**Kick-off: mobile manipulator for our service crews**

Our crews tend and inspect machines in customers' halls, a few weeks at a time. For this work we will build our own mobile manipulator: a battery-driven base on wheels that carries a six-axis arm with a gripper on a lift. We need 20 a year. It is a premium tool, and a day's standstill costs us more than a better part.

- **Arm:** 5 kg at the tool face, and 700 mm from the first axis to the wrist. Tool face to ISO 9409-1-50-4-M6. Foot as on our fixed stands: 149 mm across, four 8.5 mm holes on a 132 mm circle.
- **Lift:** the foot's seat at 850 mm or lower when down, raised by at least 650 mm within 15 s.
- **Deck:** 750 x 550 mm clear, for 300 kg.
- **Driving:** 0.9 m/s, in any direction, also sideways. Thresholds of 15 mm. All wheels must bear where one stands 30 mm out of plane.
- **Size:** within 1.9 x 1.2 m with the arm folded over the deck, and 950 kg empty.
- **Power:** 48 V, 7.8 kW of installed drives, 10 hours a charge.
- **Surroundings:** indoors, IP21, among people. It must see them on every side and have a stop within reach at each corner. If power fails, the tool may sink 25 mm at most and the grip must hold.
- **Docking:** our trolleys come to the right flank. Their locating bush has a 16.5 mm bore, 444 mm above the floor.
- **Service:** one technician with hand tools exchanges an arm joint on site. The battery leaves by one flank, by hoist.

We are a sheet-metal and machining workshop, and buy castings from a jobbing foundry. Our milling machine takes work up to 1.1 x 0.5 m. Tooling that 20 units a year can't repay is out.

---

**What the wheels must do**

Empty I plan for 850 kg; with 300 kg on the deck that is 11.3 kN, or 2.8 kN a wheel. Off-centre loads and twisted floors make it worse, so I design each wheel for 4 kN.

Driving sideways rules out two driven wheels with castors. Mecanum wheels would do it, but sideways they run on their small rollers, which catch on a 15 mm threshold. I choose four wheels that each steer and drive, 260 mm in diameter and 76 mm wide, with polyurethane tyres. Climbing 15 mm takes 4 kN x 61 mm = 244 Nm at a wheel; the drive peaks at 340 Nm.

A motor that swivels with its wheel needs slip rings or steering stops. I stand the traction motor on the steering axis instead, fixed to the chassis. A 17:68 spur pair and a 10:1 bevel set make 40:1. At 3,000 rpm the wheel turns at 75 rpm, which is 1.0 m/s, and 3.8 Nm becomes about 135 Nm after losses. Steering goes through a 25:1 reducer and a 20-tooth pinion on a 100-tooth slewing ring, 125:1 in all. Dragging a locked wheel round the steering axis needs about 0.7 x 4 kN x 45 mm = 126 Nm, against 170 Nm rated.

The wheel's middle lies 45 mm outboard of the steering axis, inside the outer axle bearing, which spans 34 to 52 mm. The vertical load therefore hardly bends the axle. The gear case is grey iron, sand cast round one core. The module plate has the ring's recess and both motor seats cut in one set-up, and that sets both gear meshes.

**Four wheels on an uneven floor**

A rigid frame would lift a wheel. Springs at each corner would let the base lean whenever the arm reaches out. I hang the rear wheels on a subframe that rocks 3 degrees each way on a 60 mm pin. Over the 678 mm track that gives 678 x tan 3° = 35.5 mm. At 4 kN a wheel, and with both rear wheels steered aft, 8 kN acts 236 mm from the pin's boss: 1,890 Nm, or about 90 MPa in the pin. Rubber buffers end the travel.

The main frame is about 1.5 x 1.0 m and fits no machine we have, so nothing on it is milled after welding. The pin's boss is welded into its loose bulkhead and bored there, before the two join the frame. Frame members are sawn tube and laser-cut plate.

The deck's rear end overhangs the rocking axle. With all 3,000 N at its rear edge, each 50 x 40 x 5 top rail sees 1,500 N x 300 mm, about 51 MPa. A deck rail with 3,000 N at mid-span sees about 60 MPa. S235 yields at 235 MPa, which leaves room for a threefold peak at the tapped holes.

**Raising the arm from a low seat**

A single-stage lift fails on height. Under an 850 mm seat, less the head plate and room below, some 715 mm remain. A stroke of 650 mm leaves 65 mm of overlap, while two ball carriages of 57 mm take 114 mm even when they touch. So the column has two moving stages of 375 mm each, nested in a fixed one. Their carriages stay at the head of the next stage out, 141 mm apart at every height. I estimate 200 Nm from the outstretched arm, which is about 700 N on each of four carriages.

An extrusion die wouldn't pay at this volume. Each stage is a bent 5 mm aluminium profile, closed by a milled back plate that carries rails, carriages or both. The rails alone guide; the upper nut floats and the lower screw's foot is set with the lift down.

One 400 W motor turns a nut on a standing screw and a second screw beside it, through two belts at 16:36. Both turn the same way, so the Tr18 x 4 threads are of opposite hands. The two screws share 1.27 x 2.25 = 2.9 Nm. At 35% efficiency that is 1,570 N. The middle stage takes about 150 N of it, which leaves each screw 710 N for the head, where I estimate 500 N to be lifted. The threads lock themselves.

A stripped thread would still drop the arm by up to a stage's 375 mm. So a safety nut sits under each bronze nut, 16 mm long at the lower one and 13 mm at the upper. Two dogs make it follow without load, 1 mm away, and it catches its nut once half of the 2 mm thick thread is worn off. Both use free room and cost no travel. The nuts are exchanged when that gap is down to 0.5 mm. A feeler gauge cut 1.5 mm wide reaches the upper gap beside a dog, through the grease ports with the lift up, and the lower one from below with the lift down, the screw foot off and the screw pressed up.

Since the frame is unmachined, the column stands in a cradle and eight jack screws plumb it.

**An arm that can be mended in the field**

A bought arm would go back to its maker for a failed joint. I build ours from three large and three small joint modules. Each has a cast A356 housing, a frameless motor, a 101:1 strain wave gear, a brake and its own drive board. Supply and bus run from board to board through the hollow shafts. A joint comes out by the screwed seam on each side of it, once the caps are off and the leads' plugs are pulled.

At full stretch the tool face is 943 mm from the shoulder's axis: 5 kg gives 46 Nm, and the arm's own weight perhaps 60 Nm more. The shoulder is rated at 110 Nm.

Each brake is a sprung pin that enters a six-spoked wheel on the rotor. A joint can turn 60/101 = 0.6 degrees before it catches. Shoulder, elbow and first wrist together let the tool face sink about 16 mm. The spoked wheel sits in a slip clutch, which in the large joints gives way at about 160 Nm, just above the 150 Nm peak. An arm already sinking at full stretch has only 160 - 106 = 54 Nm to stop it; the speed that keeps it within 25 mm must be found before release. The bought gripper has a spring brake.

Caps are printed in PA12, as a mould would never be repaid.

**Battery, wiring and covers**

The battery holds 48 V x 200 Ah = 9.6 kWh, or 960 W over ten hours. It weighs 98 kg and rides in a drawer on the left flank. The slides run out 880 mm, which brings the pack's body 11 mm clear of the bumper. Its plug still reaches under the bumper, so the pack is unscrewed and slid about 30 mm outward before the hoist lifts it.

Drives add up to 4 x (1,200 + 500) + 400 + 600 = 7,800 W. A 200 A fuse and two contactors feed them. The lift's leads hang in an energy chain behind the column.

Covers are 2 mm steel, laser cut, bent and welded at the corners. The bay over the rocking axle is open below, so a wall closes the electrics against it; its air slots are 8 mm wide. Two 270 degree scanners sit at opposite corners, with a stop button at each corner. The arm plate stands about 100 mm ahead of the front bumper, well above the scanners' low view, so I reckon their fields ahead from the plate, with room for someone leaning forward. Braking tests settle the fields' length before the first drive among people. The base so stops sooner in narrow aisles. Among people it drives only with the arm folded over the deck, as the arm can reach much further ahead than the plate. The safety controller needs a pose signal to enforce that, which isn't in the model yet; how people are guarded from the working arm has to be worked out too. A locating pin for the trolleys stands on a post welded to the floor plate.

**Order of work**

Frame and subframe are welded and coated, then joined on the pin. Wheel modules are built on the bench and lifted in from below. The column is built from the inside out and lowered into its cradle. Battery bay, electrics, covers and deck follow, then the arm, which is built on the bench from base joint to gripper and set on its foot, with the caps last. With the lift down, its screw foot comes off from below and both belts can be changed in place.

**Against the memo**

- Payload 5 kg: to be tested, as the shoulder has only a few Nm in hand at full stretch; if the arm's own weight takes over 110 - 46 = 64 Nm, the forearm must get lighter.
- Reach to the wrist: met, 425 + 392 = 817 mm.
- Tool face and foot: met, four M6 on a 50 mm circle; 149 mm across, four 8.5 mm holes on 132 mm.
- Lift: met, seat at 747 mm, 750 mm of travel at 75 mm/s.
- Deck: met, about 850 x 620 mm clear behind the cable glands and between the screw rows, 300 kg.
- Speed and sideways travel: met, 1.0 m/s.
- Thresholds: nearly 24 mm free under the gear cases; climbing to be tested.
- Uneven floor: met, 35.5 mm driving ahead and just under 31 mm driving sideways, as long as the steering never turns the wheels inboard, a limit that the model lacks. Sideways, a buffer 1 mm low costs nearly 3 mm, so they must be shimmed.
- Size: met, 1,708 x 1,078 mm over arm plate, bumpers and latch boxes.
- Mass: 850 kg planned. A fuller tally may reach 905 kg, still inside 950 kg; to be weighed.
- 48 V and 7.8 kW: met. Ten hours: to be tested, once the mean draw is summed against 960 W.
- A stop at each corner: met.
- IP21, detection of people, and sinking and grip at power loss: to be tested.
- Safe among people: missed at the lift, whose head can trap a hand, and open for the arm.
- Docking: the pin is 16 mm at 444 mm, but has only 0.25 mm all round for weld errors and pressed tyres; it needs a seat adjustable in height.
- Joint exchange: possible with hand tools; the time is to be tested. Battery by one flank: met.
- Cost, and whether the casting patterns pay: not costed.

The lift remains a weak spot. Its head closes to a few millimetres over the column, and only the scanners guard that gap: the lift sinks only while their fields are clear.

It needs pressure-sensitive edges under the arm plate and under the apron at its front, which stop the lift and back it off. The model that follows doesn't have them, and its release waits for them. Three things have to be worked out:

1. Their depth, from the stopping distance. The plate rises by as much; the seat has 850 - 747 = 103 mm to spare.
2. Their seat, as the plate stands out only 75 - 67 = 8 mm on each side of the inner stage.
3. Their circuit down through the lift to the safety controller, whose 15 sockets are all taken.

design.py (build123d, millimetres) builds the pieces and their assembly, and ends with product, the parts list, where each made piece names the folder of its shop programs. Its other words: bodies: what moves as one, the first standing still; joins: how the copies of a body hold; joints: a tree, each at 0 in the pose drawn; stops: copies that meet at the end of a range; couples: gears, screws, belts and cables; rolls: how it runs on the floor; cables: drawn only; order: each copy with the way it comes from, and how far; show: about six seconds of the product at work; along: threaded on before the wire is fixed; slings: cloth or cord fast to two bodies; carries: the load of its use; yearly: how many are made in a year; spec: the ratings, loads, sizes and flows of such a product; drives: what moves each axis; tools: tool points with their payload. Part 1 of 6:

FILE: design.py
"""Mobile manipulator: a base on four swerve wheels, a telescopic lift and a six-axis arm with a gripper. The front faces -y."""

import math
from collections import defaultdict
from functools import cache
from itertools import combinations, pairwise
from types import SimpleNamespace as Sizes

from build123d import *


# Platform
AXLE_Y, STEER_X, WHEEL_D, WHEEL_W, WHEEL_OFFSET = 563, 294, 260, 76, 45
AXLE_Z = WHEEL_D / 2
HALF, FRAME_FRONT, FRAME_BACK = 508, -801, 304
RAIL_Z, RAIL_TOP, FLOOR = 292, 352, 360
BODY_FRONT, BODY_REAR, BODY_TOP, BEVEL, SKIN = -796, 782, 752, 100, 2
UP, DOWN, AHEAD, ASTERN, LEFT, RIGHT = (0, 0, 1), (0, 0, -1), (0, -1, 0), (0, 1, 0), (1, 0, 0), (-1, 0, 0)
SIDES = (-1, 1)

# ISO metric screws
PITCH = {3: 0.5, 4: 0.7, 5: 0.8, 6: 1, 8: 1.25, 10: 1.5, 12: 1.75}
CLEAR = {3: 3.4, 4: 4.5, 5: 5.5, 6: 6.6, 8: 9, 10: 11, 12: 13.5}
CAP_HEAD = {3: (5.5, 2.5), 4: (7, 3), 5: (8.5, 4), 6: (10, 5), 8: (13, 6), 10: (16, 8), 12: (18, 10)}
BUTTON_HEAD = {4: (7.6, 2.5), 5: (9.5, 3), 6: (10.5, 4)}
SUNK_HEAD, SPANNER = 2.24, {8: 13, 10: 16, 12: 18}
CLINCH = {4: (5.4, 7.9, 2), 5: (6.4, 8.7, 2), 6: (8.7, 11, 4)}  # self-clinching nuts: hole, body, height
BEARINGS = {"6802": (15, 24, 5), "6804": (20, 32, 7), "6005": (25, 47, 12), "6201": (12, 32, 10), "6700": (10, 15, 4), "6701": (12, 18, 4)}
PRESSED, TIGHT, SEATED, SLIDING = 0.04, 0.02, 0.01, 0.02

# Materials and finishes
STEEL, S355, SHEET, ALLOY, PROFILE = "mild steel S235", "structural steel S355", "steel DC01", "aluminium 6061-T6", "aluminium 6063-T6"
RED, BLACK, SLATE, GREY = "#dc1f3c paint", "#23242a paint", "#5c6478 paint", "#a3a2ae paint"

# Frames
RAIL_W, TAPPED_WALL, CROSS_RAIL_YS, POST_X, POST_YS, POST_W = 40, 5, (-325, 209, 284), 328, (-325, 284), 50
TOP_RAIL_Z, DECK_Z, TOP_RAIL_ENDS, DECK_RAIL_YS = 710, 750, (-690, 676), (-225, 30, 284, 560)
DECK_HALF, DECK_ENDS, DECK_T = 327.5, (-397, 603), 6
DECK_SCREW_ROWS, DECK_SCREW_PITCH = {-387: 3, 254: 6, 553: 3}, 20  # where each row along the deck's edges starts, and its count
BUMPER_W, BUMPER_Z, BUMPER_R, BUMPER_SCREW_Z, BUMPER_SIDE_START, BUMPER_FRONT_ENDS = 22, RAIL_Z, 16, 315, -778, (-488, 468)
FRONT_BUMPER_SCREW_X, FRONT_BUMPER_SCREW_ZS = 160, (311, 334)
SUB_HALF, SUB_FRONT, SUB_BACK, BEAM_T, BULKHEAD_T = 500, 395, 761, 20, 25
PIVOT_Z, PIVOT_D, BOSS_D, BOSS_END, BUSH_D, BUSH_L, BUSH_FLANGE, PIVOT_TUBE_D, ROCK = 245, 60, 110, 372, 70, 50, 5, 90, 3
PIVOT_PLAY = 0.2
BUFFER_X, BUFFER_Y, BUFFER_D, BUFFER_Z = 200, 412, 30, 386.5
COLUMN_Y, CRADLE_HALF, CRADLE_ENDS, CRADLE_Z, CRADLE_T, CRADLE_WINDOW = -616, 100, (-755, -477), 101, 10, (52, 147)
CHEEK_X, CHEEK_ENDS, CLAMP_Z, CLAMP_TOP, JACK_X, JACK_Z, SIDE_JACK_Y = 113, (-775, -457), 505, 595, 58, 529, 100
SCANNER = (-471, -747)
BAY_HALF, BAY_ENDS, BAY_Z, BAY_WALL, BAY_FLOOR_T, BAY_LIP_Z, CHANNEL_YS, CHANNEL_Z = 480, (-404, 288), 110, 4, 5, 69, (-162, 48), 50
BAY_MIDDLE = sum(BAY_ENDS) / 2
LUG, LUG_Z, SLEEVE_D, DRAWER_HALF = 20, 370, 14, 270
DOCK_LEAD_YS, DOCK_LEAD_Z, DOCK_LEADS, AERIAL_LEAD_X = (-361, 272), 268, ((-448, -361), (-448, 245)), -366
BUSH_HOLE, SCANNER_HOLE, BATTERY_HOLE = 14, 22, 56
WALL_INSET, VENT_W, VENT_L, VENT_COUNT, VENT_Z = 8, 8, 130, 16, 620  # the wall behind the electrics
ENTRY_X, ENTRY_Z, ENTRY_SIZE, ENTRY_WINDOW, ENTRY_PITCH, ENTRY_ROWS = 215, 635, (58, 147, 17), (36, 112), 21, 5  # its cable entries fit the cut-out of a 24-pole industrial connector

# Wheel module: the steering axis is z, the wheel lies toward +x, heights are from the floor
CASE_TOP, CASE_FLANGE_D, CASE_DRUM_D, CASE_NECK, CASE_SLANT, CASE_FACE_X = 296, 234, 214, 62, 10, -66
RING_TOP, RING_BORE, RING_RACE, RING_INNER_CIRCLE, RING_OUTER_CIRCLE, RING_PILOT, PILOT_PLAY = 332, 110, 180, 150, 214, 3, 0.08
STEER_MODULE, RING_TEETH, STEER_TEETH, STEER_REDUCER, STEER_SHAFT = 2.5, 100, 20, 25, 22
SPUR_MODULE, MOTOR_TEETH, SPUR_TEETH, SPUR_BACKLASH, BEVEL_RATIO, MOTOR_SHAFT, MOTOR_KEY_ZS = 1.25, 17, 68, 0.15, 10, 19, (322, 340)
SOCKET_FOOT, SOCKET_FLOOR, SOCKET_TOP = 309, 313, 342  # the motor pinion's socket
PINION_Y, SPUR_X = STEER_MODULE * (RING_TEETH + STEER_TEETH) / 2, -SPUR_MODULE * (MOTOR_TEETH + SPUR_TEETH) / 2
POCKET_Z, SHAFT_SEAT_Z, SHAFT_BEARING, KEEPER_T, SPUR_Z, SPUR_TOP = 270, 214, (20, 42, 15), 3, 274, 290
CROWN_ROOM, CROWN_FLOOR, CROWN_BORE, AXLE_D, AXLE_BEARING, AXLE_SEATS = 156, -22, 32, 35, (35, 62, 18), (-14, 34)
CROWN_END, CROWN_GRIP, KEY_L, AXLE_WASHER_T, SHIM_T = -45, 0.03, 28, 6, 0.5
HUB_X, HUB_D, WHEEL_CIRCLE, RIM_D, COVER_D, COVER_CIRCLE, COVER_T, GASKET_T, GASKET_GAP = 74, 104, 80, 212, 194, 176, 6, 1, 0.8
PLATE_HALF, PLATE_END, PLATE_BOLT_X, PLATE_BOLT_YS = 135, 205, 120, (-115, 30, 175)
TRACTION_FLANGE, TRACTION_SPIGOT, TRACTION_CIRCLE, TRACTION_L = 110, 95, 130, 290
STEERING_FLANGE, STEERING_SPIGOT, STEERING_CIRCLE, STEERING_L = 90, 80, 100, 250

# Lift: three nested stages, each a bent profile closed by a back plate, as (width, front, back, foot, head); y is from the column's middle
OUTER, MIDDLE, INNER, STAGE_STROKE = (170, -120, 120, 113, 661), (152, -111, 85, 128, 718), (134, -102, 50, 175, 722), 375
COLUMN_WALL, COLUMN_BEND, LEG_SHORT = 5, 7, 20  # the corners' radius, and a dressed seam in each side where a leg ends that much short of the profile's width
WIPER_X, WIPER_DROP = 45, 18
COLUMN_PLATE_T, DRIVE_PLATE_Z, NUT_PLATE_Z, HEAD_PLATE_T = 15, 160, 225, 25
BELT_WINDOW, SCREW_FOOT_SIZE = ((34, -96), (63, -34), (63, 28)), ((40, -102), (68, -66), (68, 58))  # half width and y of the tongue, the shoulder and the back
SCREW_FOOT_T, SCREW_FOOT_BOLT_X, SCREW_FOOT_BOLT_YS, SCREW_FOOT_PLAY, STUB_D, STUB_FLATS, STUB_END, WASHER_T = 10, 52, (-52, 44), 1.5, 14, 12, 95, 1.6
NUT_FLOAT, NUT_LASH, NUT_CIRCLE, NUT_SHOULDER, NUT_HUB_Z, GREASE_Z, GREASE_PORT, GREASE_WAY = 1, 0.2, 44, (6, 10), 194, 200, 16, 3  # the upper nut
SAFETY_GAP, SAFETY_FEET = 1, (115, 180)  # the safety nuts under the lower and the upper nut
KEEPERS = {"6005": (27, 21), "6201": (23, 16)}  # by bearing, half the width of its keeper and half the pitch of the screws
SENSOR_GAP, SENSOR_LAP, SENSOR_HOLE, DOWN_SENSOR_Z = 2, 9, 30, 620  # at each end of the stroke the plate's edge is SENSOR_LAP past a sensor's axis
GUIDE_X, GUIDE_W, GUIDE_H, GUIDE_ZS, GUIDE_PITCH, GUIDE_GROOVE = 45, 15, 24, (133, 713), 60, 2  # size 15 profile rails to ISO 12090-1
CARRIAGE_W, CARRIAGE_L, CARRIAGE_HOLES, CARRIAGE_ZS = 34, 57, 26, (540, 681)
SCREW_X, SCREW_Y, SCREW_D, SCREW_LEAD, NUT_TOP, UPPER_NUT_TOP = 33, -2, 18, 4, 180, 250
BELT_PITCH, PULLEY_TEETH, BELT_ZS, BELT_W, BELT_T, BELT_CENTRES, TAKE_UP = 5, (16, 36), (133, 145), 9, 2, 68.1, (-1.5, 3)
LIFT_MOTOR_Y = SCREW_Y - math.sqrt(BELT_CENTRES ** 2 - SCREW_X ** 2)
PULLEYS = {"Motor pulley": (0, 14, BELT_ZS[0], 24.5, 5), "Nut pulley": (1, 25, BELT_ZS[0], 4.5, 10), "Screw pulley": (1, 12, BELT_ZS[1], 4.5, 10)}  # size, bore, height, and height and length of its set screws
SHAFT_FLAT, STOP_T = 0.7, 5
HEAD_HALF, HEAD_ENDS, HEAD_STEP, HEAD_TOP, HEAD_BOLT_X, HEAD_BOLT_YS = 75, (-922, -450), -752, 757, 48, (-82, 20)
DUCT_Z, LEAD_HOLE_Y, LEAD_HOLE_D, DRAIN_Y, LIFT_LEADS = 731, -673, 36, -790, {-9: 8, 1: 6}  # the motor's leads: x and diameter of each
CHAIN_X, CHAIN_W, CHAIN_YS, CHAIN_TOP, CHAIN_LINK, CHAIN_RUN = 63, 56, (-427, -347), 881, 53, 8  # its bend radius is CHAIN_X, and a run has so many links
HOLDER_T, HOLDER_W, HOLDER_FOOT, HOLDER_REACH, HOLDER_Y = 3, 38, 81, 58, -378
WELL_BACK, SENSOR_LEAD_X, CHAIN_LEADS = -331, 130, {6: (-366, -314), 8: (-380, -291), 10: (-397, -266)}  # by diameter, y in the chain and y through the deck

# Battery and electrics
DRAWER_XS, DRAWER_YS, DRAWER_Z, DRAWER_T, DRAWER_H = (-355, BAY_HALF - 3), (BAY_MIDDLE - DRAWER_HALF, BAY_MIDDLE + DRAWER_HALF), BAY_Z + 6, 3, 90
PACK_XS, PACK_YS, PACK_H = (-339, 400), (BAY_MIDDLE - 235, BAY_MIDDLE + 235), 162
SLIDE_L, SLIDE_H, SLIDE_T, SLIDE_Z, SLIDE_STROKE, GUIDE_BAR_T = 914, 76, 19, 160, 440, 8  # each of a slide's two members travels the stroke
FRONT_T, FRONT_HALF, EAR_HALF, EAR_ZS, DRAWER_SCREW_Y, HANDLE_Z = 5, 298, 326, (176, 232), 313, 218
FITTING_YS, FITTING_Z, PANEL_HOLE = (-168, -228, -288), 245, 22.5
BATTERY_LEADS, BATTERY_SOCKET_X, BATTERY_PLUG_ZS, UNIT_FLANGE, SOCKET_H = (430, -200), -375, (160, 190), 4, 12
SCANNER_HALF, SCANNER_BACK, SCANNER_ZS = 51, 54, (172, 258)
UNITS = {  # width, depth, height, sockets, places on the floor plate
    "Wheel drive": (150, 130, 62, 7, [(-265, -205), (265, -205), (-215, 175), (215, 175)]),
    "Lift drive": (90, 130, 55, 4, [(-100, -205)]),
    "Busbar block": (190, 70, 45, 8, [(65, -205)]),
    "Arm controller": (380, 170, 150, 5, [(-160, -15)]),
    "Computer": (200, 170, 75, 8, [(150, -15)]),
    "Router": (90, 100, 35, 7, [(315, -15)]),
    "Safety controller": (110, 110, 100, 15, [(-65, 175)]),
    "Converter": (110, 130, 60, 6, [(65, 175)]),
    "Terminal block": (60, 110, 35, 7, [(335, 170)]),
    "Main fuse": (66, 60, 45, 3, [(430, -95)]),
    "Contactor": (70, 60, 70, 3, [(430, 20), (430, 135)]),
}

# Covers
EAVE_Z, TOP_HALF, SEAM_X, SEAM_Y, WELL_X, CABINET_BACK = BODY_TOP - BEVEL, HALF - BEVEL, 329, 304, 162, -398
RECESS_YS, REAR_CUT_Y, REAR_CUT_Z, REAR_STEP_Z, SEAM_GAP = (-299, 206), 382, 429, 511, 0.5
FAN, FAN_HOLES, FAN_ZS, SEAM_Z, HANDLE_X, HANDLE_YS = 92, 82.5, (586, 473), 506, 247, (-349, 253)
TRAY_X, TRAY_YS, TRAY_ZS, KNOB_YS, PIN_SPOT = -455, (-275, 195), (385, 738), (-140, 100), (-185, 444)
PIN_POST, HOOK_YS, HOOK_Z, HOOK_LIFT, STAY_YS = (75, 30), (-220, 140), 680, 8, (-255, -40, 175)
BOX_X, BOX_ZS, FRONT_BOX_YS, HOOD_Y, HOOD_IN = -548, (463, 546), (-411, -333), 152, -478
DECK_HATCH, CABINET_LID = (270, -345, 52, 80), (-242, -615, 124, 124)  # place and size
SKIRT_YS, SKIRT_ZS, SKIRT_SCREW_YS, SKIRT_SCREW_Z, KEYPAD = (378, 776), (226, 452), (400, 504, 640), 442, (-372, 525, 200, 160)

ARM_Y, ARM_Z = -847, 747
SHOULDER_HEIGHT, UPPER_ARM, FOREARM, ELBOW_OFFSET, TOOL_REACH = 89.2, 425, 392.3, 121.4, 82.3
POSE = (2, 0, 139, 209, 108, 20)
UPPER_TUBE_D, UPPER_TUBE_WALL, FOREARM_TUBE_D, ELBOW_REACH, COLLAR_CONE = 80, 3, 70, 66, 7
TUBE_LAP, FOREARM_LAP = 23, 21
ELBOW_SECTIONS = (108, 107, 103, 96, 86, 76, 70)
FOOT_D, FOOT_CIRCLE, FOOT_FLANGE = 149, 132, 10
TOOL_D, TOOL_CIRCLE, TOOL_RECESS = 63, 50, 31.5  # ISO 9409-1-50-4-M6

# Joint modules: z is the axis, the output lies at -z, the cap at +z and the branch along +x
LARGE = Sizes(name="Large", d=110, end=60, rim=4, branch=108, reach=71.9, blend=10, seat=12, socket=96, spigot_bore=84, radial=(4, 10), cap_rim=32, cap_top=61, cap_edge=14,
              gear_d=98, gear_top=-30, case_bore=76, gear_screw=(4, 30, 87, 16), output_screw=(5, 16, 56, 12), web=8, pilot=40, output_t=14, wave_d=58, wave_bore=22,
              stator=(76, 44, -26, -2), magnet_bore=26, shaft_bore=14, star_bore=17, bearing="6804", tube=12, chamber=98, plate=(2, 7), boss=38, bolt_circle=86,
              star=(60, 19, 2), star_root=36, hub=24, clutch_d=33, clutch_force=380, tube_bearing="6701", solenoid=(14, 29), brake_pad=37.5, encoder_d=34, board=(94, 28),
              clutch_spring=("nested wave spring of 5 turns of 0.5 strip with 3 waves", 4.5),  # its kind and free height
              cap_screw=50, window=(50, 13, 43), lead=(3, 33, 43, 62), motor_core=2.4, lead_hole=8, guard_r=38.5, cores=(2.5, 1.5),
              size=25, motor=1.47, torque=(110, 150), grams=dict(case=720, output=480, wave=170, stator=480, magnet=110))
SMALL = Sizes(name="Small", d=72, end=42, rim=3, branch=70, reach=49.7, blend=7, seat=9, socket=61, spigot_bore=52, radial=(3, 8), cap_rim=23, cap_top=52, cap_edge=10,
              gear_d=64, gear_top=-20, case_bore=47, gear_screw=(3, 22, 56, 8), output_screw=(3, 12, 37, 10), web=7, pilot=28, output_t=9, wave_d=36, wave_bore=17,
              stator=(50, 30, -17, 0), magnet_bore=20, shaft_bore=11, star_bore=14, bearing="6802", tube=10, chamber=64, plate=(4, 8), boss=28, bolt_circle=54,
              star=(38, 18, 1.5), star_root=26, hub=18, clutch_d=24, clutch_force=110, tube_bearing="6700", solenoid=(10, 19.2), brake_pad=24.5, encoder_d=26, board=(61, 26),
              clutch_spring=("wave spring", 6),
              cap_screw=35, window=(30, 10, 28), lead=(2.2, 22, 27, 44), motor_core=1.5, lead_hole=5.5, guard_r=26.5, cores=(1.5, 0.5),
              size=14, motor=0.27, torque=(14, 28), grams=dict(case=200, output=120, wave=45, stator=130, magnet=35))
CAP_SLANT, CAP_WALL, BOARD_T, GEAR_RATIO, SPIGOT_PLAY = 20, 2.5, 1.6, 101, 0.08
FRICTION_T, CLUTCH_SPRING_H, CLIP_T, HUB_FLANGE_T, CODE_RING_T, END_FLOAT = 1, 3.5, 1, 1.5, 1.5, 1.2
CORE_HOLES = {0.5: (4.6, 1.15), 1.5: (6, 2.15), 2.5: (7.2, 3)}  # by a core's section, the pitch and size of its holes in a board
CAP_ANGLES, STANDOFF_ANGLES, PLATE_ANGLES, SOLENOID_ANGLE, LEAD_ANGLE = (60, 180, 300), (90, 210, 330), (40, 160, 245), 125, 270
GUARD_WALL, PLUG_H, BUS_PLUG_ENDS, BUS_PLUG_FOOT = 1.2, 11, (68, 98), 3
TOOL_FLOOR, TOOL_BOARD_D, TOOL_BOARD_CIRCLE, TOOL_BOARD_NOTCH, TOOL_CAN_X = 14, 56, 44, (16, 15), -7  # the board in the tool flange; its notch by width and y
TOOL_SPACER_H, TOOL_SPACER_THREAD = 6, 4

# Gripper: z runs out from the tool flange
ADAPTER_T, GRIPPER_BASE, GRIPPER_TOP, JAW_X, JAW_STROKE, FINGER_L = 22, 48, 104, 15, 6, 34
GRIPPER_SEAM, GRIPPER_PANEL = 100, 14


# ---------------------------------------------------------------- features


def at(point, normal=UP, x_dir=None):
    """The place on a face: its z points out of the work."""
    return Plane(origin=point, z_dir=normal, x_dir=x_dir).location


def ring_of(circle, angles, z=0, normal=UP):
    """Places on a bolt circle of that diameter."""
    return [Rot(0, 0, a) * at((circle / 2, 0, z), normal) for a in angles]


def evenly(count, first=0):
    return [first + 360 * k / count for k in range(count)]


def outline(*corners):
    """A flat face through the corners (x, y) or (x, y, radius)."""
    points, turns = [Vector(c[0], c[1]) for c in corners], []
    for k, (point, corner) in enumerate(zip(points, corners)):
        back, on = (points[k - 1] - point).normalized(), (points[(k + 1) % len(points)] - point).normalized()
        radius, half = corner[2] if len(corner) > 2 else 0, math.radians(back.get_angle(on)) / 2
        reach = radius / math.tan(half)
        turns.append((point + back * reach, point + (back + on).normalized() * (radius / math.sin(half) - radius), point + on * reach) if radius else (point,))
    edges = [Edge.make_three_point_arc(*turn) for turn in turns if len(turn) == 3]
    edges += [Edge.make_line(a[-1], b[0]) for a, b in zip(turns, turns[1:] + turns[:1]) if (a[-1] - b[0]).length > 1e-6]
    face = Face(Wire.combine(edges)[0])
    return face if face.normal_at().Z > 0 else -face


def box_corners(x0, x1, y0, y1, radius=0):
    return [(x0, y0, radius), (x1, y0, radius), (x1, y1, radius), (x0, y1, radius)]


def mirrored(*corners):
    """The corners of a symmetric outline, from those on its +x side."""
    return [*corners, *((-c[0], *c[1:]) for c in reversed(corners) if c[0])]


def slab(corners, z0, z1, plane=Plane.XY, mode=Mode.ADD):
    """An outline on the plane, extruded from z0 to z1 along its normal."""
    extrude(plane.offset(z0) * outline(*corners), amount=z1 - z0, dir=plane.z_dir, mode=mode)


def block(x0, x1, y0, y1, z0, z1, mode=Mode.ADD):
    with Locations(((x0 + x1) / 2, (y0 + y1) / 2, (z0 + z1) / 2)):
        Box(abs(x1 - x0), abs(y1 - y0), abs(z1 - z0), mode=mode)


def disc(d, z0, z1, mode=Mode.ADD):
    with Locations((0, 0, (z0 + z1) / 2)):
        Cylinder(d / 2, abs(z1 - z0), mode=mode)


def turned(*profile, place=Location(), mode=Mode.ADD):
    """A body of revolution about z through the corners (diameter, z) or (diameter, z, chamfer)."""
    points, corners = [Vector(p[0] / 2, p[1]) for p in profile], []
    for k, (point, p) in enumerate(zip(points, profile)):
        neighbours = (points[k - 1], points[(k + 1) % len(points)])
        corners += [point + (other - point).normalized() * p[2] for other in neighbours] if len(p) > 2 else [point]
    revolve(place * (Plane.XZ * outline(*((c.X, c.Y) for c in corners))), Axis.Z.located(place), mode=mode)


def rounded(*profile, place=Location(), mode=Mode.ADD):
    """A body of revolution about z through the corners (diameter, z) or (diameter, z, radius)."""
    revolve(place * (Plane.XZ * outline(*((p[0] / 2, *p[1:]) for p in profile))), Axis.Z.located(place), mode=mode)


def sleeve(outer, inner, z0, z1):
    turned((inner, z0), (outer, z0), (outer, z1), (inner, z1))


def holes(seats, d, depth, below=0):
    with Locations(*seats):
        disc(d, -below - depth, -below, Mode.SUBTRACT)


def tapped(seats, d, depth, below=0):
    """Blind threads: the tap drill goes four pitches further."""
    holes(seats, d, depth, below)
    holes(seats, round(d - PITCH[d], 1), depth + 4 * PITCH[d], below)


def countersunk(seats, d, depth):
    """Holes for ISO 10642 screws whose heads end at the seats."""
    holes(seats, CLEAR[d], depth)
    for seat in seats:
        turned((0, 1), (SUNK_HEAD * d + 2, 1), (0, -SUNK_HEAD * d / 2), place=seat, mode=Mode.SUBTRACT)


def section_tube(plane, u0, u1, v0, v1, start, end, wall=4):
    """A length of rectangular steel tube along the plane's normal."""
    slab(box_corners(u0, u1, v0, v1, 1.5 * wall), start, end, plane)
    slab(box_corners(u0 + wall, u1 - wall, v0 + wall, v1 - wall, wall / 2), start, end, plane, Mode.SUBTRACT)


ALONG_X, ALONG_Y = Plane.YZ, Plane((0, 0, 0), x_dir=(0, 0, 1), z_dir=(0, 1, 0))


def folded(panels, bends, t=SKIN, facing={}):
    """Sheet behind the outer faces given as corners in space. The pairs in bends meet in a bend of inner radius t; other edges that meet are open seams for welding."""
    corners = {name: [Vector(p) for p in points] for name, points in panels.items()}
    whole = {name: Face(Wire.make_polygon(points)) for name, points in corners.items()}
    middle = sum((face.center() for face in whole.values()), Vector()) / len(whole)
    out = {name: face.normal_at() * math.copysign(1, face.normal_at().dot(Vector(facing.get(name, face.center() - middle)))) for name, face in whole.items()}
    faces, solids = dict(whole), []
    for a, b in combinations(panels, 2):
        along = out[a].cross(out[b])
        on_fold = [[p for p in corners[m] if abs((p - corners[n][0]).dot(out[n])) < 1e-6] for m, n in ((a, b), (b, a))]
        if along.length < 1e-6 or min(map(len, on_fold)) < 2:
            continue
        along, origin, turn = along.normalized(), on_fold[0][0], out[a].get_angle(out[b])
        spans = [sorted((p - origin).dot(along) for p in points) for points in on_fold]
        start, end = max(span[0] for span in spans), min(span[-1] for span in spans)
        if end - start < t:
            continue
        is_bend = (a, b) in bends or (b, a) in bends
        back = (2 * t if is_bend else t) * math.tan(math.radians(turn / 2)) + (0 if is_bend else 0.25)
        inward = {a: along.cross(out[a]) * -1, b: along.cross(out[b])}
        for name, span in zip((a, b), spans):
            cuts = [(start - 2 * t, end + 2 * t, back)]
            cuts += [(u, u + 2 * t, back + t) for u, goes_on in ((start - 2 * t, span[0] < start - 1), (end, span[-1] > end + 1)) if goes_on and is_bend]
            for u0, u1, depth in cuts:
                faces[name] -= Face(Wire.make_polygon([origin + along * u + inward[name] * v for u, v in ((u0, 0), (u1, 0), (u1, depth), (u0, depth))]))
        if is_bend:
            crowded = [sum(any((p - origin - along * u).length < 1e-6 for p in points) for points in corners.values()) > 2 for u in (start, end)]
            p, q = (origin + along * u + inward[a] * back for u in (start + 2.5 * t * crowded[0], end - 2.5 * t * crowded[1]))
            solids.append(Solid.revolve(Face(Wire.make_polygon([p, q, q - out[a] * t, p - out[a] * t])), turn, Axis(p - out[a] * 2 * t, along)))
    add([Solid.extrude(face.faces()[0], out[name] * -t) for name, face in faces.items()] + solids)


def bent_strip(points, t, z0, z1, plane=Plane.XY, radius=None):
    """Sheet of thickness t on the left of a path of square bends, from z0 to z1 along the plane's normal."""
    radius, path = radius or t, [Vector(p) for p in points]
    lefts = [Vector(0, 0, 1).cross((b - a).normalized()) for a, b in zip(path, path[1:])]
    near, far = [(path[0], 0)], [(path[0] + lefts[0] * t, 0)]
    for point, before, after in zip(path[1:], lefts, lefts[1:]):
        turns_left = before.cross(after).Z > 0
        near.append((point, radius + t * turns_left))
        far.append((point + (before + after) * t, radius + t * (not turns_left)))
    near.append((path[-1], 0))
    far.append((path[-1] + lefts[-1] * t, 0))
    slab([(p.X, p.Y, r) for p, r in near + far[::-1]], z0, z1, plane)


def teeth(module, count, backlash, first=0):
    """The face of a spur gear with 20 degree involute teeth; the first tooth stands at that angle."""
    pitch, pressure = module * count / 2, math.radians(20)
    base, root, tip = pitch * math.cos(pressure), pitch - 1.25 * module, pitch + module
    involute = lambda r: math.tan(angle := math.acos(min(base / r, 1))) - angle
    half = lambda r: (math.pi * module - backlash) / (4 * pitch) + involute(pitch) - involute(r)
    foot, edges = max(base, root + 0.38 * module), []
    for k in range(count):
        spot = lambda r, angle: Vector(r, 0).rotate(Axis.Z, first + 360 * k / count + math.degrees(angle))
        blend = min(half(foot) + 0.3 * module / root, 0.95 * math.pi / count)
        for s in SIDES:
            edges.append(Edge.make_three_point_arc(*(spot(r, s * half(r)) for r in (foot, (2 * foot + tip) / 3, tip))))
            edges.append(Edge.make_three_point_arc(spot(foot, s * half(foot)), spot(root + 0.35 * (foot - root), s * (0.78 * half(foot) + 0.22 * blend)), spot(root, s * blend)))
        edges.append(Edge.make_three_point_arc(spot(tip, -half(tip)), spot(tip, 0), spot(tip, half(tip))))
        edges.append(Edge.make_line(spot(root, blend), spot(root, 2 * math.pi / count - blend)))
    return Face(Wire.combine(edges)[0])


# ---------------------------------------------------------------- standard parts


def hexagon(across_flats, z0, z1, place=Location(), mode=Mode.ADD):
    slab([tuple(Vector(across_flats / math.sqrt(3), 0).rotate(Axis.Z, a))[:2] for a in evenly(6)], z0, z1, Plane(place), mode)


def make_cap_screw(d, length):
    head, key = CAP_HEAD[d]
    with BuildPart() as screw:
        turned((0, -length), (d, -length, d / 10), (d, 0), (head, 0), (head, d, d / 10), (0, d))
        hexagon(key, 0.45 * d, d, mode=Mode.SUBTRACT)
    return screw.part


def make_button_screw(d, length):
    head, key = BUTTON_HEAD[d]
    with BuildPart() as screw:
        rounded((0, -length), (d, -length), (d, 0), (head, 0), (head, 0.08 * d), (0.72 * head, 0.55 * d, 0.5 * d), (0, 0.55 * d))
        hexagon(key, 0.22 * d, 0.55 * d, mode=Mode.SUBTRACT)
    return screw.part


def make_sunk_screw(d, length):
    with BuildPart() as screw:
        turned((0, -length), (d, -length, d / 10), (d, -0.62 * d), (SUNK_HEAD * d, 0), (0, 0))
        hexagon({3: 2, 4: 2.5, 5: 3, 6: 4}[d], -0.44 * d, 0, mode=Mode.SUBTRACT)
    return screw.part


def make_set_screw(d, length):
    with BuildPart() as screw:
        turned((0, -length), (d, -length, 0.6), (d, 0), (0, 0))
        hexagon(d / 2, -0.39 * min(length, 2 * d), 0, mode=Mode.SUBTRACT)
    return screw.part


def make_hex_bolt(d, length):
    with BuildPart() as bolt:
        turned((0, -length), (d, -length, 0.6), (d, 0), (0, 0))
        hexagon(SPANNER[d], 0, 0.64 * d)
    return bolt.part


def make_lock_nut(d):
    with BuildPart() as nut:
        hexagon(SPANNER[d], 0, 0.85 * d)
        disc(SPANNER[d] - 0.8, 0, 1.15 * d)
        disc(d, 0, 2 * d, Mode.SUBTRACT)
    return nut.part


def make_thin_nut(d):
    with BuildPart() as nut:
        hexagon(SPANNER[d], 0, d / 2)
        disc(d, 0, d, Mode.SUBTRACT)
    return nut.part


def make_washer(d):
    with BuildPart() as washer:
        sleeve(2 * d, d + 0.4, 0, WASHER_T)
    return washer.part


def make_clinch_nut(d):
    shank, body, height = CLINCH[d]
    with BuildPart() as nut:
        turned((d, -0.9), (shank, -0.9), (shank, 0), (body, 0), (body, height), (d, height))
    return nut.part


def make_bearing_ring(number, ring):
    bore, outside, width = BEARINGS[number]
    split, ridge = bore + 0.32 * (outside - bore) + 0.1 * (ring == "outer"), 1.2
    face = bore if ring == "inner" else outside
    with BuildPart() as race:
        turned((face, 0), (split, 0), (split, (width - ridge) / 2), (split - ridge, width / 2), (split, (width + ridge) / 2), (split, width), (face, width))
    return race.part


# ---------------------------------------------------------------- main frame, rear axle and battery bay

ON_FRONT = Plane((0, 0, 0), x_dir=(-1, 0, 0), z_dir=(0, 1, 0))
PIVOT = Pos(0, 0, PIVOT_Z) * Rot(-90, 0, 0)
RAIL_START, SUB_RAIL_Y = FRAME_FRONT + RAIL_W, SUB_BACK - RAIL_W
SCANNERS = [Pos(*SCANNER, 0) * Rot(0, 0, -45), Pos(SUB_HALF - HALF - SCANNER[0], SUB_BACK + FRAME_FRONT - SCANNER[1], 0) * Rot(0, 0, 135)]
SCANNER_BOLTS = [at((x, y, RAIL_Z - 3), DOWN) for x, y in ((-31, 7), (41, -7))]
DOCK_SENSORS = [at((RAIL_W / 2 - HALF, y, RAIL_Z - 4), DOWN, LEFT) for y in (-361, 280)]
BAY_BOLTS = [at((x, y, RAIL_Z - BAY_WALL), DOWN) for y in CROSS_RAIL_YS[:2] for x in (-400, -135, 135, 400)]
SIDE_BUMPER_SCREWS = {s: [at((s * (HALF + 3), y, BUMPER_SCREW_Z), (s, 0, 0)) for y in (-690, -420, -70, 250)] for s in SIDES}
FRONT_BUMPER_SCREWS = [at((s * FRONT_BUMPER_SCREW_X, FRAME_FRONT - 3, z), AHEAD) for s in SIDES for z in FRONT_BUMPER_SCREW_ZS]
REAR_BUMPER_SCREWS = [at((x, SUB_BACK + 3, BUMPER_SCREW_Z), ASTERN) for x in (-350, 0, 350)]
DECK_SCREWS = [Pos(s * (POST_X - 12), y + k * DECK_SCREW_PITCH, DECK_Z + DECK_T) for s in SIDES for y, count in DECK_SCREW_ROWS.items() for k in range(count)]
COVER_TOP_SCREWS = [Pos(s * (POST_X + 12), y, BODY_TOP) for s in SIDES for y in (-660, -350, 270, 340, 620)]
END_TOP_SCREWS = [Pos(s * (POST_X - 12), y, BODY_TOP) for s in SIDES for y in (-660, -425, 645)]
COLUMN_BOLTS = [at((s * 60, COLUMN_Y + e * 92, CRADLE_Z), DOWN) for s in SIDES for e in SIDES]
JACKS = [at((s * JACK_X, y, JACK_Z), (0, e, 0)) for e, y in zip(SIDES, (CHEEK_ENDS[0] - 27, CHEEK_ENDS[1] + 27)) for s in SIDES]
SIDE_JACKS = [at((s * (CHEEK_X + 12), COLUMN_Y + e * SIDE_JACK_Y, 430), (s, 0, 0)) for s in SIDES for e in SIDES]
ENTRIES = [at((s * ENTRY_X, FRAME_BACK + SKIN, ENTRY_Z), ASTERN, RIGHT) for s in SIDES]
ENTRY_SCREWS = [at((s * 16, e * 65, -SKIN), DOWN) for s in SIDES for e in SIDES]
GREASE_NIPPLE = at((0, PIVOT_TUBE_D / 2, AXLE_Y), ASTERN)
BUFFERS = [at((s * BUFFER_X, BUFFER_Y, BUFFER_Z), DOWN) for s in SIDES]


def make_floor_plate():
    with BuildPart() as plate:
        slab(mirrored((HALF - RAIL_W, FRAME_FRONT), (HALF, RAIL_START), (HALF, FRAME_BACK)), RAIL_TOP, FLOOR)
        inner = CRADLE_HALF - CRADLE_T
        slab(box_corners(-inner, inner, CRADLE_ENDS[0] + CRADLE_T, CRADLE_ENDS[1] - CRADLE_T, 4), RAIL_TOP, FLOOR, mode=Mode.SUBTRACT)
        module_windows("frame")
        for seats, d in FLOOR_HOLES:
            holes([Pos(seat.position.X, seat.position.Y, FLOOR) for seat in seats], d, FLOOR - RAIL_TOP)
    return plate.part


def module_windows(chassis):
    for frame in (module_frame(name) for name, (*_, body) in MODULES.items() if body == chassis):
        slab(box_corners(-92, 92, -88, PLATE_END - 3, 12), RAIL_TOP, FLOOR, Plane(frame), Mode.SUBTRACT)
        holes([frame * seat for seat in PLATE_BOLTS], CLEAR[10], FLOOR - RAIL_TOP)


def wall_threads(seats, d, below):
    """Tapped through the near wall of a tube."""
    holes(seats, d, TAPPED_WALL + 1, below - 0.5)


def side_rail(s):
    with BuildPart() as rail:
        section_tube(ALONG_Y, RAIL_Z, RAIL_TOP, *sorted((s * HALF, s * (HALF - RAIL_W))), RAIL_START, FRAME_BACK, TAPPED_WALL)
        wall_threads(SIDE_BUMPER_SCREWS[s], 5, 3)
        if s < 0:
            wall_threads([SCANNERS[0] * SCANNER_BOLTS[0]], 5, 3)
            wall_threads(DOCK_SENSORS, 5, 4)
    return rail.part


def make_right_rail():
    return side_rail(-1)


def make_left_rail():
    return side_rail(1)


def make_front_rail():
    with BuildPart() as rail:
        section_tube(ALONG_X, FRAME_FRONT, RAIL_START, RAIL_Z, RAIL_TOP, RAIL_W - HALF, HALF - RAIL_W, TAPPED_WALL)
        wall_threads(FRONT_BUMPER_SCREWS, 5, 3)
        wall_threads([SCANNERS[0] * SCANNER_BOLTS[1]], 5, 3)
    return rail.part


def make_cross_rail():
    with BuildPart() as rail:
        section_tube(ALONG_X, -RAIL_W / 2, RAIL_W / 2, RAIL_Z, RAIL_TOP, RAIL_W - HALF, HALF - RAIL_W)
        holes([Pos(0, -CROSS_RAIL_YS[0], 0) * seat for seat in BAY_BOLTS[:4]], SLEEVE_D, 10)
    return rail.part


def make_thread_sleeve():
    """Welded into a cross rail, whose face lies at z = 0; the bead fills the chamfer and is dressed flush."""
    with BuildPart() as insert:
        turned((8, 0), (SLEEVE_D - 0.2, 0, 2), (SLEEVE_D - 0.2, -16, 0.5), (8, -16))
    return insert.part


def make_cradle_rail():
    with BuildPart() as rail:
        section_tube(ALONG_Y, RAIL_Z, RAIL_TOP, -RAIL_W / 2, RAIL_W / 2, RAIL_START, CROSS_RAIL_YS[0] - RAIL_W / 2)
    return rail.part


def make_post():
    with BuildPart() as post:
        section_tube(Plane.XY, -POST_W / 2, POST_W / 2, -RAIL_W / 2, RAIL_W / 2, FLOOR, TOP_RAIL_Z)
    return post.part


def top_rail(s):
    with BuildPart() as rail:
        section_tube(ALONG_Y, TOP_RAIL_Z, DECK_Z, s * POST_X - POST_W / 2, s * POST_X + POST_W / 2, *TOP_RAIL_ENDS, TAPPED_WALL)
        for seats, below in ((DECK_SCREWS, DECK_T), (COVER_TOP_SCREWS + END_TOP_SCREWS, SKIN)):
            wall_threads([seat for seat in seats if seat.position.X * s > 0], 5, below)
    return rail.part


def make_right_top_rail():
    return top_rail(-1)


def make_left_top_rail():
    return top_rail(1)


def make_deck_rail():
    with BuildPart() as rail:
        section_tube(ALONG_X, -POST_W / 2, POST_W / 2, TOP_RAIL_Z, DECK_Z, POST_W / 2 - POST_X, POST_X - POST_W / 2)
    return rail.part


def make_lug():
    """The cover that it holds lies at z = 0."""
    with BuildPart() as lug:
        block(-LUG / 2, LUG / 2, -LUG / 2, LUG / 2, -14, 0)
        disc(5, -14, 0, Mode.SUBTRACT)
    return lug.part


def make_bulkhead():
    with BuildPart() as plate:
        slab(mirrored((62, PIVOT_Z - 80, 40), (300, RAIL_Z - 12, 15), (300, FLOOR)), FRAME_BACK, FRAME_BACK + BULKHEAD_T, ON_FRONT)
        holes([PIVOT * Pos(0, 0, BOSS_END)], BOSS_D + 0.4, 100)
    return plate.part


def make_pivot_boss():
    """It is welded into the bulkhead, and bored while these two are still a piece that fits the mill."""
    with BuildPart() as boss:
        turned((PIVOT_D, FRAME_BACK, 1), (BOSS_D, FRAME_BACK, 1), (BOSS_D, BOSS_END, 1), (PIVOT_D, BOSS_END, 0.5))
    return boss.part


PIN_END = SUB_RAIL_Y + BUSH_FLANGE + 0.3


def make_pivot_pin():
    with BuildPart() as pin:
        turned((0, FRAME_BACK - 8), (70, FRAME_BACK - 8, 1), (70, FRAME_BACK), (PIVOT_D + 0.08, FRAME_BACK), (PIVOT_D + 0.08, BOSS_END - 4), (PIVOT_D - PIVOT_PLAY, BOSS_END - 1), (PIVOT_D - PIVOT_PLAY, PIN_END, 1),
               (35, PIN_END), (35, PIN_END + 19, 1.5), (0, PIN_END + 19))
    return pin.part


def make_pivot_bush():
    """Pressing it in takes up about 0.08 of the pin's play. A nipple feeds grease into the tube between the two bushes."""
    with BuildPart() as bush:
        turned((PIVOT_D, -BUSH_FLANGE, 0.5), (84, -BUSH_FLANGE, 0.5), (84, 0), (BUSH_D + 0.09, 0), (BUSH_D + 0.09, BUSH_L, 1), (PIVOT_D, BUSH_L, 0.5))
    return bush.part


def make_pivot_tube():
    start = BOSS_END + BUSH_FLANGE
    with BuildPart() as tube:
        turned((BUSH_D, start, 1), (PIVOT_TUBE_D, start), (PIVOT_TUBE_D, SUB_RAIL_Y), (BUSH_D, SUB_RAIL_Y, 1), (BUSH_D, SUB_RAIL_Y - BUSH_L - 2), (66, SUB_RAIL_Y - BUSH_L - 2), (66, start + BUSH_L + 2), (BUSH_D, start + BUSH_L + 2))
        holes([GREASE_NIPPLE], 6, 14)
    return tube.part


def make_grease_nipple():
    with BuildPart() as nipple:
        turned((0, -5.5), (6, -5.5, 0.5), (6, 3), (5, 5), (6.5, 7), (6.5, 9, 1), (0, 9))
        hexagon(7, 0, 3)
    return nipple.part


def make_thrust_washer():
    with BuildPart() as washer:
        sleeve(84, 35.5, PIN_END, PIN_END + 6)
    return washer.part


def make_pivot_nut():
    with BuildPart() as nut:
        turned((35, 0), (52, 0, 0.5), (52, 11, 3), (35, 11))
        with PolarLocations(26, 4):
            Box(4, 5, 30, mode=Mode.SUBTRACT)
    return nut.part


def make_stop_arm():
    root = FRAME_BACK + BULKHEAD_T
    with BuildPart() as arm:
        slab([(root, RAIL_Z), (root + 22, RAIL_Z, 5), (SUB_FRONT - 14, BUFFER_Z, 12), (BUFFER_Y + 17, BUFFER_Z), (BUFFER_Y + 17, BUFFER_Z + 30, 8), (root, BUFFER_Z + 30, 12)], -10, 10, Plane.YZ)
        tapped([at((0, BUFFER_Y, BUFFER_Z), DOWN)], 8, 14)
    return arm.part


def make_buffer():
    with BuildPart() as buffer:
        turned((0, -12), (8, -12), (8, 0), (BUFFER_D, 0), (BUFFER_D, 15), (0, 15))
    return buffer.part


def make_rear_plate():
    with BuildPart() as plate:
        slab(box_corners(-SUB_HALF, SUB_HALF, SUB_FRONT, SUB_BACK, 4), RAIL_TOP, FLOOR)
        module_windows("rear axle")
        holes([Pos(*SCANNER_LEADS[1], FLOOR)], SCANNER_HOLE, FLOOR - RAIL_TOP)
    return plate.part


def make_rear_beam():
    reach = SUB_HALF - RAIL_W
    with BuildPart() as beam:
        slab(mirrored((48, PIVOT_Z - 68, 40), (135, RAIL_Z, 30), (reach, RAIL_Z), (reach, RAIL_TOP)), 0, BEAM_T, ON_FRONT)
        holes([PIVOT * Pos(0, 0, BEAM_T)], PIVOT_TUBE_D + 0.4, BEAM_T)
    return beam.part


def make_rear_side_rail():
    with BuildPart() as rail:
        section_tube(ALONG_Y, RAIL_Z, RAIL_TOP, SUB_HALF - RAIL_W, SUB_HALF, SUB_FRONT, SUB_BACK, TAPPED_WALL)
        wall_threads([SCANNERS[1] * SCANNER_BOLTS[0]], 5, 3)
    return rail.part


def make_rear_rail():
    with BuildPart() as rail:
        section_tube(ALONG_X, SUB_RAIL_Y, SUB_BACK, RAIL_Z, RAIL_TOP, RAIL_W - SUB_HALF, SUB_HALF - RAIL_W, TAPPED_WALL)
        wall_threads(REAR_BUMPER_SCREWS, 5, 3)
        wall_threads([SCANNERS[1] * SCANNER_BOLTS[1]], 5, 3)
    return rail.part


def make_cradle_end():
    half, sill = CRADLE_WINDOW
    with BuildPart() as plate:
        slab(box_corners(-CRADLE_HALF, CRADLE_HALF, CRADLE_Z, RAIL_TOP), 0, CRADLE_T, ON_FRONT)
        slab(box_corners(-half, half, sill, RAIL_Z + 25, 10), 0, CRADLE_T, ON_FRONT, Mode.SUBTRACT)
    return plate.part


def make_cradle_side():
    start, end = CRADLE_ENDS[0] + CRADLE_T, CRADLE_ENDS[1] - CRADLE_T
    with BuildPart() as plate:
        slab(box_corners(start, end, CRADLE_Z, RAIL_TOP), -CRADLE_T / 2, CRADLE_T / 2, Plane.YZ)
    return plate.part


def make_cradle_rib():
    with BuildPart() as rib:
        slab([(CRADLE_HALF, 150), (CRADLE_HALF + 8, 150), (CRADLE_HALF + 30, RAIL_Z), (CRADLE_HALF, RAIL_Z)], -CRADLE_T / 2, CRADLE_T / 2, Plane.XZ)
    return rib.part


def make_cradle_floor():
    inner = CRADLE_HALF - CRADLE_T
    with BuildPart() as plate:
        slab(box_corners(-inner, inner, CRADLE_ENDS[0] + CRADLE_T, CRADLE_ENDS[1] - CRADLE_T), CRADLE_Z, CRADLE_Z + 12)
        holes(COLUMN_BOLTS, CLEAR[8], 12)
        slab(tee(SCREW_FOOT_SIZE, COLUMN_Y, SCREW_FOOT_PLAY + 1), CRADLE_Z, CRADLE_Z + 12, mode=Mode.SUBTRACT)
    return plate.part


def tee(size, y=0, grown=0):
    """An outline under the lift's drive: a tongue under the motor, and a wide part under both screws."""
    (tongue, front), (half, shoulder), (_, back) = size
    return mirrored((tongue + grown, y + front - grown, 5), (tongue + grown, y + shoulder - grown, 5), (half + grown, y + shoulder - grown, 8), (half + grown, y + back + grown, 8))


def make_rear_wall():
    """Closes the electrics against the open bay of the rocking axle. Its slots pass air to the rear fans; neither they nor the gap to the covers pass a 12.5 ball."""
    x, top, rail, bevel = HALF - WALL_INSET, BODY_TOP - WALL_INSET, POST_X + POST_W / 2 + 1, BEVEL - WALL_INSET / 2
    half_width, half_height = (size / 2 for size in ENTRY_WINDOW)
    with BuildPart() as wall:
        slab(mirrored((x, FLOOR), (x, top - bevel, 5), (x - bevel, top, 5), (rail, top, 2), (rail, TOP_RAIL_Z)), FRAME_BACK, FRAME_BACK + SKIN, ON_FRONT)
        with BuildSketch(ON_FRONT.offset(FRAME_BACK)), Locations((0, VENT_Z)), GridLocations(2 * VENT_W, 0, VENT_COUNT, 1):
            SlotOverall(VENT_L, VENT_W, 90)
        extrude(amount=SKIN, mode=Mode.SUBTRACT)
        for entry in ENTRIES:
            slab(box_corners(-half_width, half_width, -half_height, half_height, 2), -SKIN, 0, Plane(entry), Mode.SUBTRACT)
            holes([entry * seat for seat in ENTRY_SCREWS], CLEAR[5], SKIN)
    return wall.part


def make_cable_entry():
    """It comes apart, so that cables go in with their plugs on."""
    # Its slit grommets are drawn alike; each is picked for its cable, and the spare ones are blank
    width, height, t = ENTRY_SIZE
    with BuildPart() as frame:
        slab(box_corners(-width / 2, width / 2, -height / 2, height / 2, 5), 0, t)
        with GridLocations(ENTRY_PITCH, ENTRY_PITCH, 2, ENTRY_ROWS):
            disc(10.2, 0, t, Mode.SUBTRACT)
        holes(ENTRY_SCREWS, 5, 12, SKIN)
    return frame.part


def make_tube_plug():
    """Shuts a top rail's end behind the rear wall."""
    x, z = POST_W / 2, (DECK_Z - TOP_RAIL_Z) / 2
    with BuildPart() as plug:
        slab(box_corners(1 - x, x - 1, 1 - z, z - 1, 6.5), 0, 2)
        slab(box_corners(TAPPED_WALL - x, x - TAPPED_WALL, TAPPED_WALL - z, z - TAPPED_WALL, TAPPED_WALL / 2), -14, 0)
        slab(box_corners(7 - x, x - 7, 7 - z, z - 7, 1), -14, 0, mode=Mode.SUBTRACT)
    return plug.part


def make_well_wall():
    """Closes the lift's well against the electrics, from the floor plate to the deck."""
    x, front = WELL_X + SKIN, CABINET_BACK + SEAM_GAP
    with BuildPart() as wall:
        bent_strip([(x, front), (x, WELL_BACK), (-x, WELL_BACK), (-x, front)], SKIN, FLOOR, DECK_Z)
        holes(WELL_BUSHES, BUSH_HOLE, SKIN)
    return wall.part


def make_cheek():
    front, back = CHEEK_ENDS
    with BuildPart() as cheek:
        slab([(front - 14, FLOOR), (back + 14, FLOOR), (back, CLAMP_Z), (back, CLAMP_TOP), (front, CLAMP_TOP), (front, CLAMP_Z)], CHEEK_X, CHEEK_X + CRADLE_T, Plane.YZ)
        holes(SIDE_JACKS[2:], 12, 14)
    return cheek.part


def make_clamp_plate():
    half = CHEEK_X + 15
    with BuildPart() as plate:
        slab(mirrored((half - 16, CLAMP_Z), (half, CLAMP_Z + 16), (half, CLAMP_TOP, 5)), -CRADLE_T, 0, ON_FRONT)
        holes([at((s * JACK_X, 0, JACK_Z), ASTERN) for s in SIDES], CLEAR[12], CRADLE_T)
    return plate.part


def make_jack_boss():
    with BuildPart() as boss:
        slab(box_corners(-17.5, 17.5, -17.5, 17.5), -17, -2)
        disc(12, -17, 0, Mode.SUBTRACT)
    return boss.part


def make_jack_pad():
    """The column lies at z = 0; the screw's tip stands in the dimple."""
    with BuildPart() as pad:
        turned((0, 0), (44, 0, 0.5), (44, 6, 1), (24, 10), (12.1, 10), (12.1, 6), (0, 6))
    return pad.part

def bumper(plane, sign, face, start, end, screws):
    """A hollow D section against the frame's face; sign is the way out along the plane's first axis."""
    spot = lambda out, z, radius: (face + sign * out, z, radius)
    with BuildPart() as strip:
        slab([spot(0, BUMPER_Z, 0.5), spot(BUMPER_W, BUMPER_Z, 2), spot(BUMPER_W, FLOOR, BUMPER_R), spot(0, FLOOR, 0.5)], start, end, plane)
        slab([spot(3, BUMPER_Z + 3, 1), spot(BUMPER_W - 3, BUMPER_Z + 3, 1), spot(BUMPER_W - 3, FLOOR - 3, BUMPER_R - 3), spot(3, FLOOR - 3, 1)], start, end, plane, Mode.SUBTRACT)
        holes(screws, CLEAR[5], 3)
        holes(screws, 9.5, BUMPER_W, -BUMPER_W - 1)
    return strip.part


def make_right_bumper():
    return bumper(ON_FRONT, 1, HALF, BUMPER_SIDE_START, FRAME_BACK, SIDE_BUMPER_SCREWS[-1])


def make_left_bumper():
    return bumper(ON_FRONT, -1, -HALF, RAIL_START, FRAME_BACK, SIDE_BUMPER_SCREWS[1])


def make_front_bumper():
    return bumper(Plane.YZ, -1, FRAME_FRONT, *BUMPER_FRONT_ENDS, FRONT_BUMPER_SCREWS)


def make_rear_bumper():
    return bumper(Plane.YZ, 1, SUB_BACK, -SUB_HALF, SUB_HALF, REAR_BUMPER_SCREWS)


def rail_tenon(s):
    inset = TAPPED_WALL + 0.1
    block(s * (HALF - RAIL_W + inset), s * (HALF - inset), RAIL_START, RAIL_START + 15, RAIL_Z + 8, RAIL_TOP - 8)


def make_corner_cap():
    """Rounds the corner over the front scanner, and plugs the side rail."""
    x, y, inner = -HALF - BUMPER_W, FRAME_FRONT - BUMPER_W, RAIL_W - HALF
    with BuildPart() as corner:
        slab([(x, BUMPER_SIDE_START - 0.3), (x, y, 38), (BUMPER_FRONT_ENDS[0] - 0.3, y), (BUMPER_FRONT_ENDS[0] - 0.3, BUMPER_SIDE_START - 0.3)], BUMPER_Z, FLOOR)
        fillet([e for e in corner.edges().group_by(Axis.Z)[-1] if e.center().X < x + 12 or e.center().Y < y + 0.1], 10)
        block(0.3 - HALF, inner - 0.3, FRAME_FRONT + 0.3, RAIL_START, RAIL_Z, RAIL_TOP - 0.3)
        rail_tenon(-1)
        slab([(-HALF, RAIL_START), (inner, FRAME_FRONT), (inner, RAIL_START)], RAIL_TOP - 0.3, FLOOR, mode=Mode.SUBTRACT)
    return corner.part


def make_corner_plug():
    with BuildPart() as plug:
        slab([(HALF - RAIL_W + 0.3, FRAME_FRONT), (HALF - RAIL_W + 3, FRAME_FRONT), (HALF, RAIL_START - 3), (HALF, RAIL_START), (HALF - RAIL_W + 0.3, RAIL_START)], RAIL_Z, RAIL_TOP - 0.3)
        rail_tenon(1)
    return plug.part


BAY_FLOOR_SCREWS = [at((x, y, BAY_Z - BAY_FLOOR_T), DOWN) for y in (BAY_ENDS[0] + 30, BAY_ENDS[1] - 30) for x in (-400, -135, 135, 400)]
SLIDE_END = DRAWER_XS[1] - 1
SLIDES = [Pos(0, BAY_MIDDLE, SLIDE_Z) * Rot(90 + 90 * s, 0, 0) * Pos(0, -DRAWER_HALF - SLIDE_T, 0) for s in SIDES]  # on a guide bar's face, with +y toward the tray
SLIDE_SCREWS = [at((x, -GUIDE_BAR_T, 0), AHEAD) for x in (-400, -130, 140, 320, 430)]
TRAY_SCREWS = [at((x, SLIDE_T + DRAWER_T, 0), ASTERN) for x in (-330, -200, 130, 440)]
AERIALS = [Pos(-BAY_HALF, y, 273) * Rot(lean, 0, 0) for y, lean in ((-246, -11), (134, 27))]


def make_bay_wall():
    front = BAY_ENDS[0]
    with BuildPart() as wall:
        bent_strip([(front + 100, RAIL_Z), (front, RAIL_Z), (front, BAY_Z), (front + 45, BAY_Z)], BAY_WALL, 3 - BAY_HALF, BAY_HALF - 3, Plane.YZ)
        holes(BAY_BOLTS[:4], CLEAR[8], BAY_WALL)
        holes([Pos(s * DOCK_LEADS[0][0], DOCK_LEADS[0][1], RAIL_Z) for s in SIDES], BUSH_HOLE, BAY_WALL)
        holes(BAY_FLOOR_SCREWS[:4], CLINCH[6][0], BAY_WALL, BAY_FLOOR_T)
    return wall.part


def make_bay_end():
    with BuildPart() as panel:
        slab(box_corners(*BAY_ENDS, BAY_Z, RAIL_Z, 3), -BAY_HALF, 3 - BAY_HALF, Plane.YZ)
        holes([seat * at((0, 0, 0), RIGHT) for seat in AERIALS], 6, 3)
        holes([at((-BAY_HALF, y, DOCK_LEAD_Z), RIGHT) for y in DOCK_LEAD_YS], BUSH_HOLE, 3)
    return panel.part


def make_bay_floor():
    front, back = BAY_ENDS
    with BuildPart() as floor:
        bent_strip([(back, BAY_LIP_Z), (back, BAY_Z), (front, BAY_Z), (front, BAY_LIP_Z)], BAY_FLOOR_T, -BAY_HALF, BAY_HALF, Plane.YZ)
        holes(BAY_FLOOR_SCREWS + BATTERY_SOCKET_SCREWS, CLEAR[6], BAY_FLOOR_T)
    return floor.part
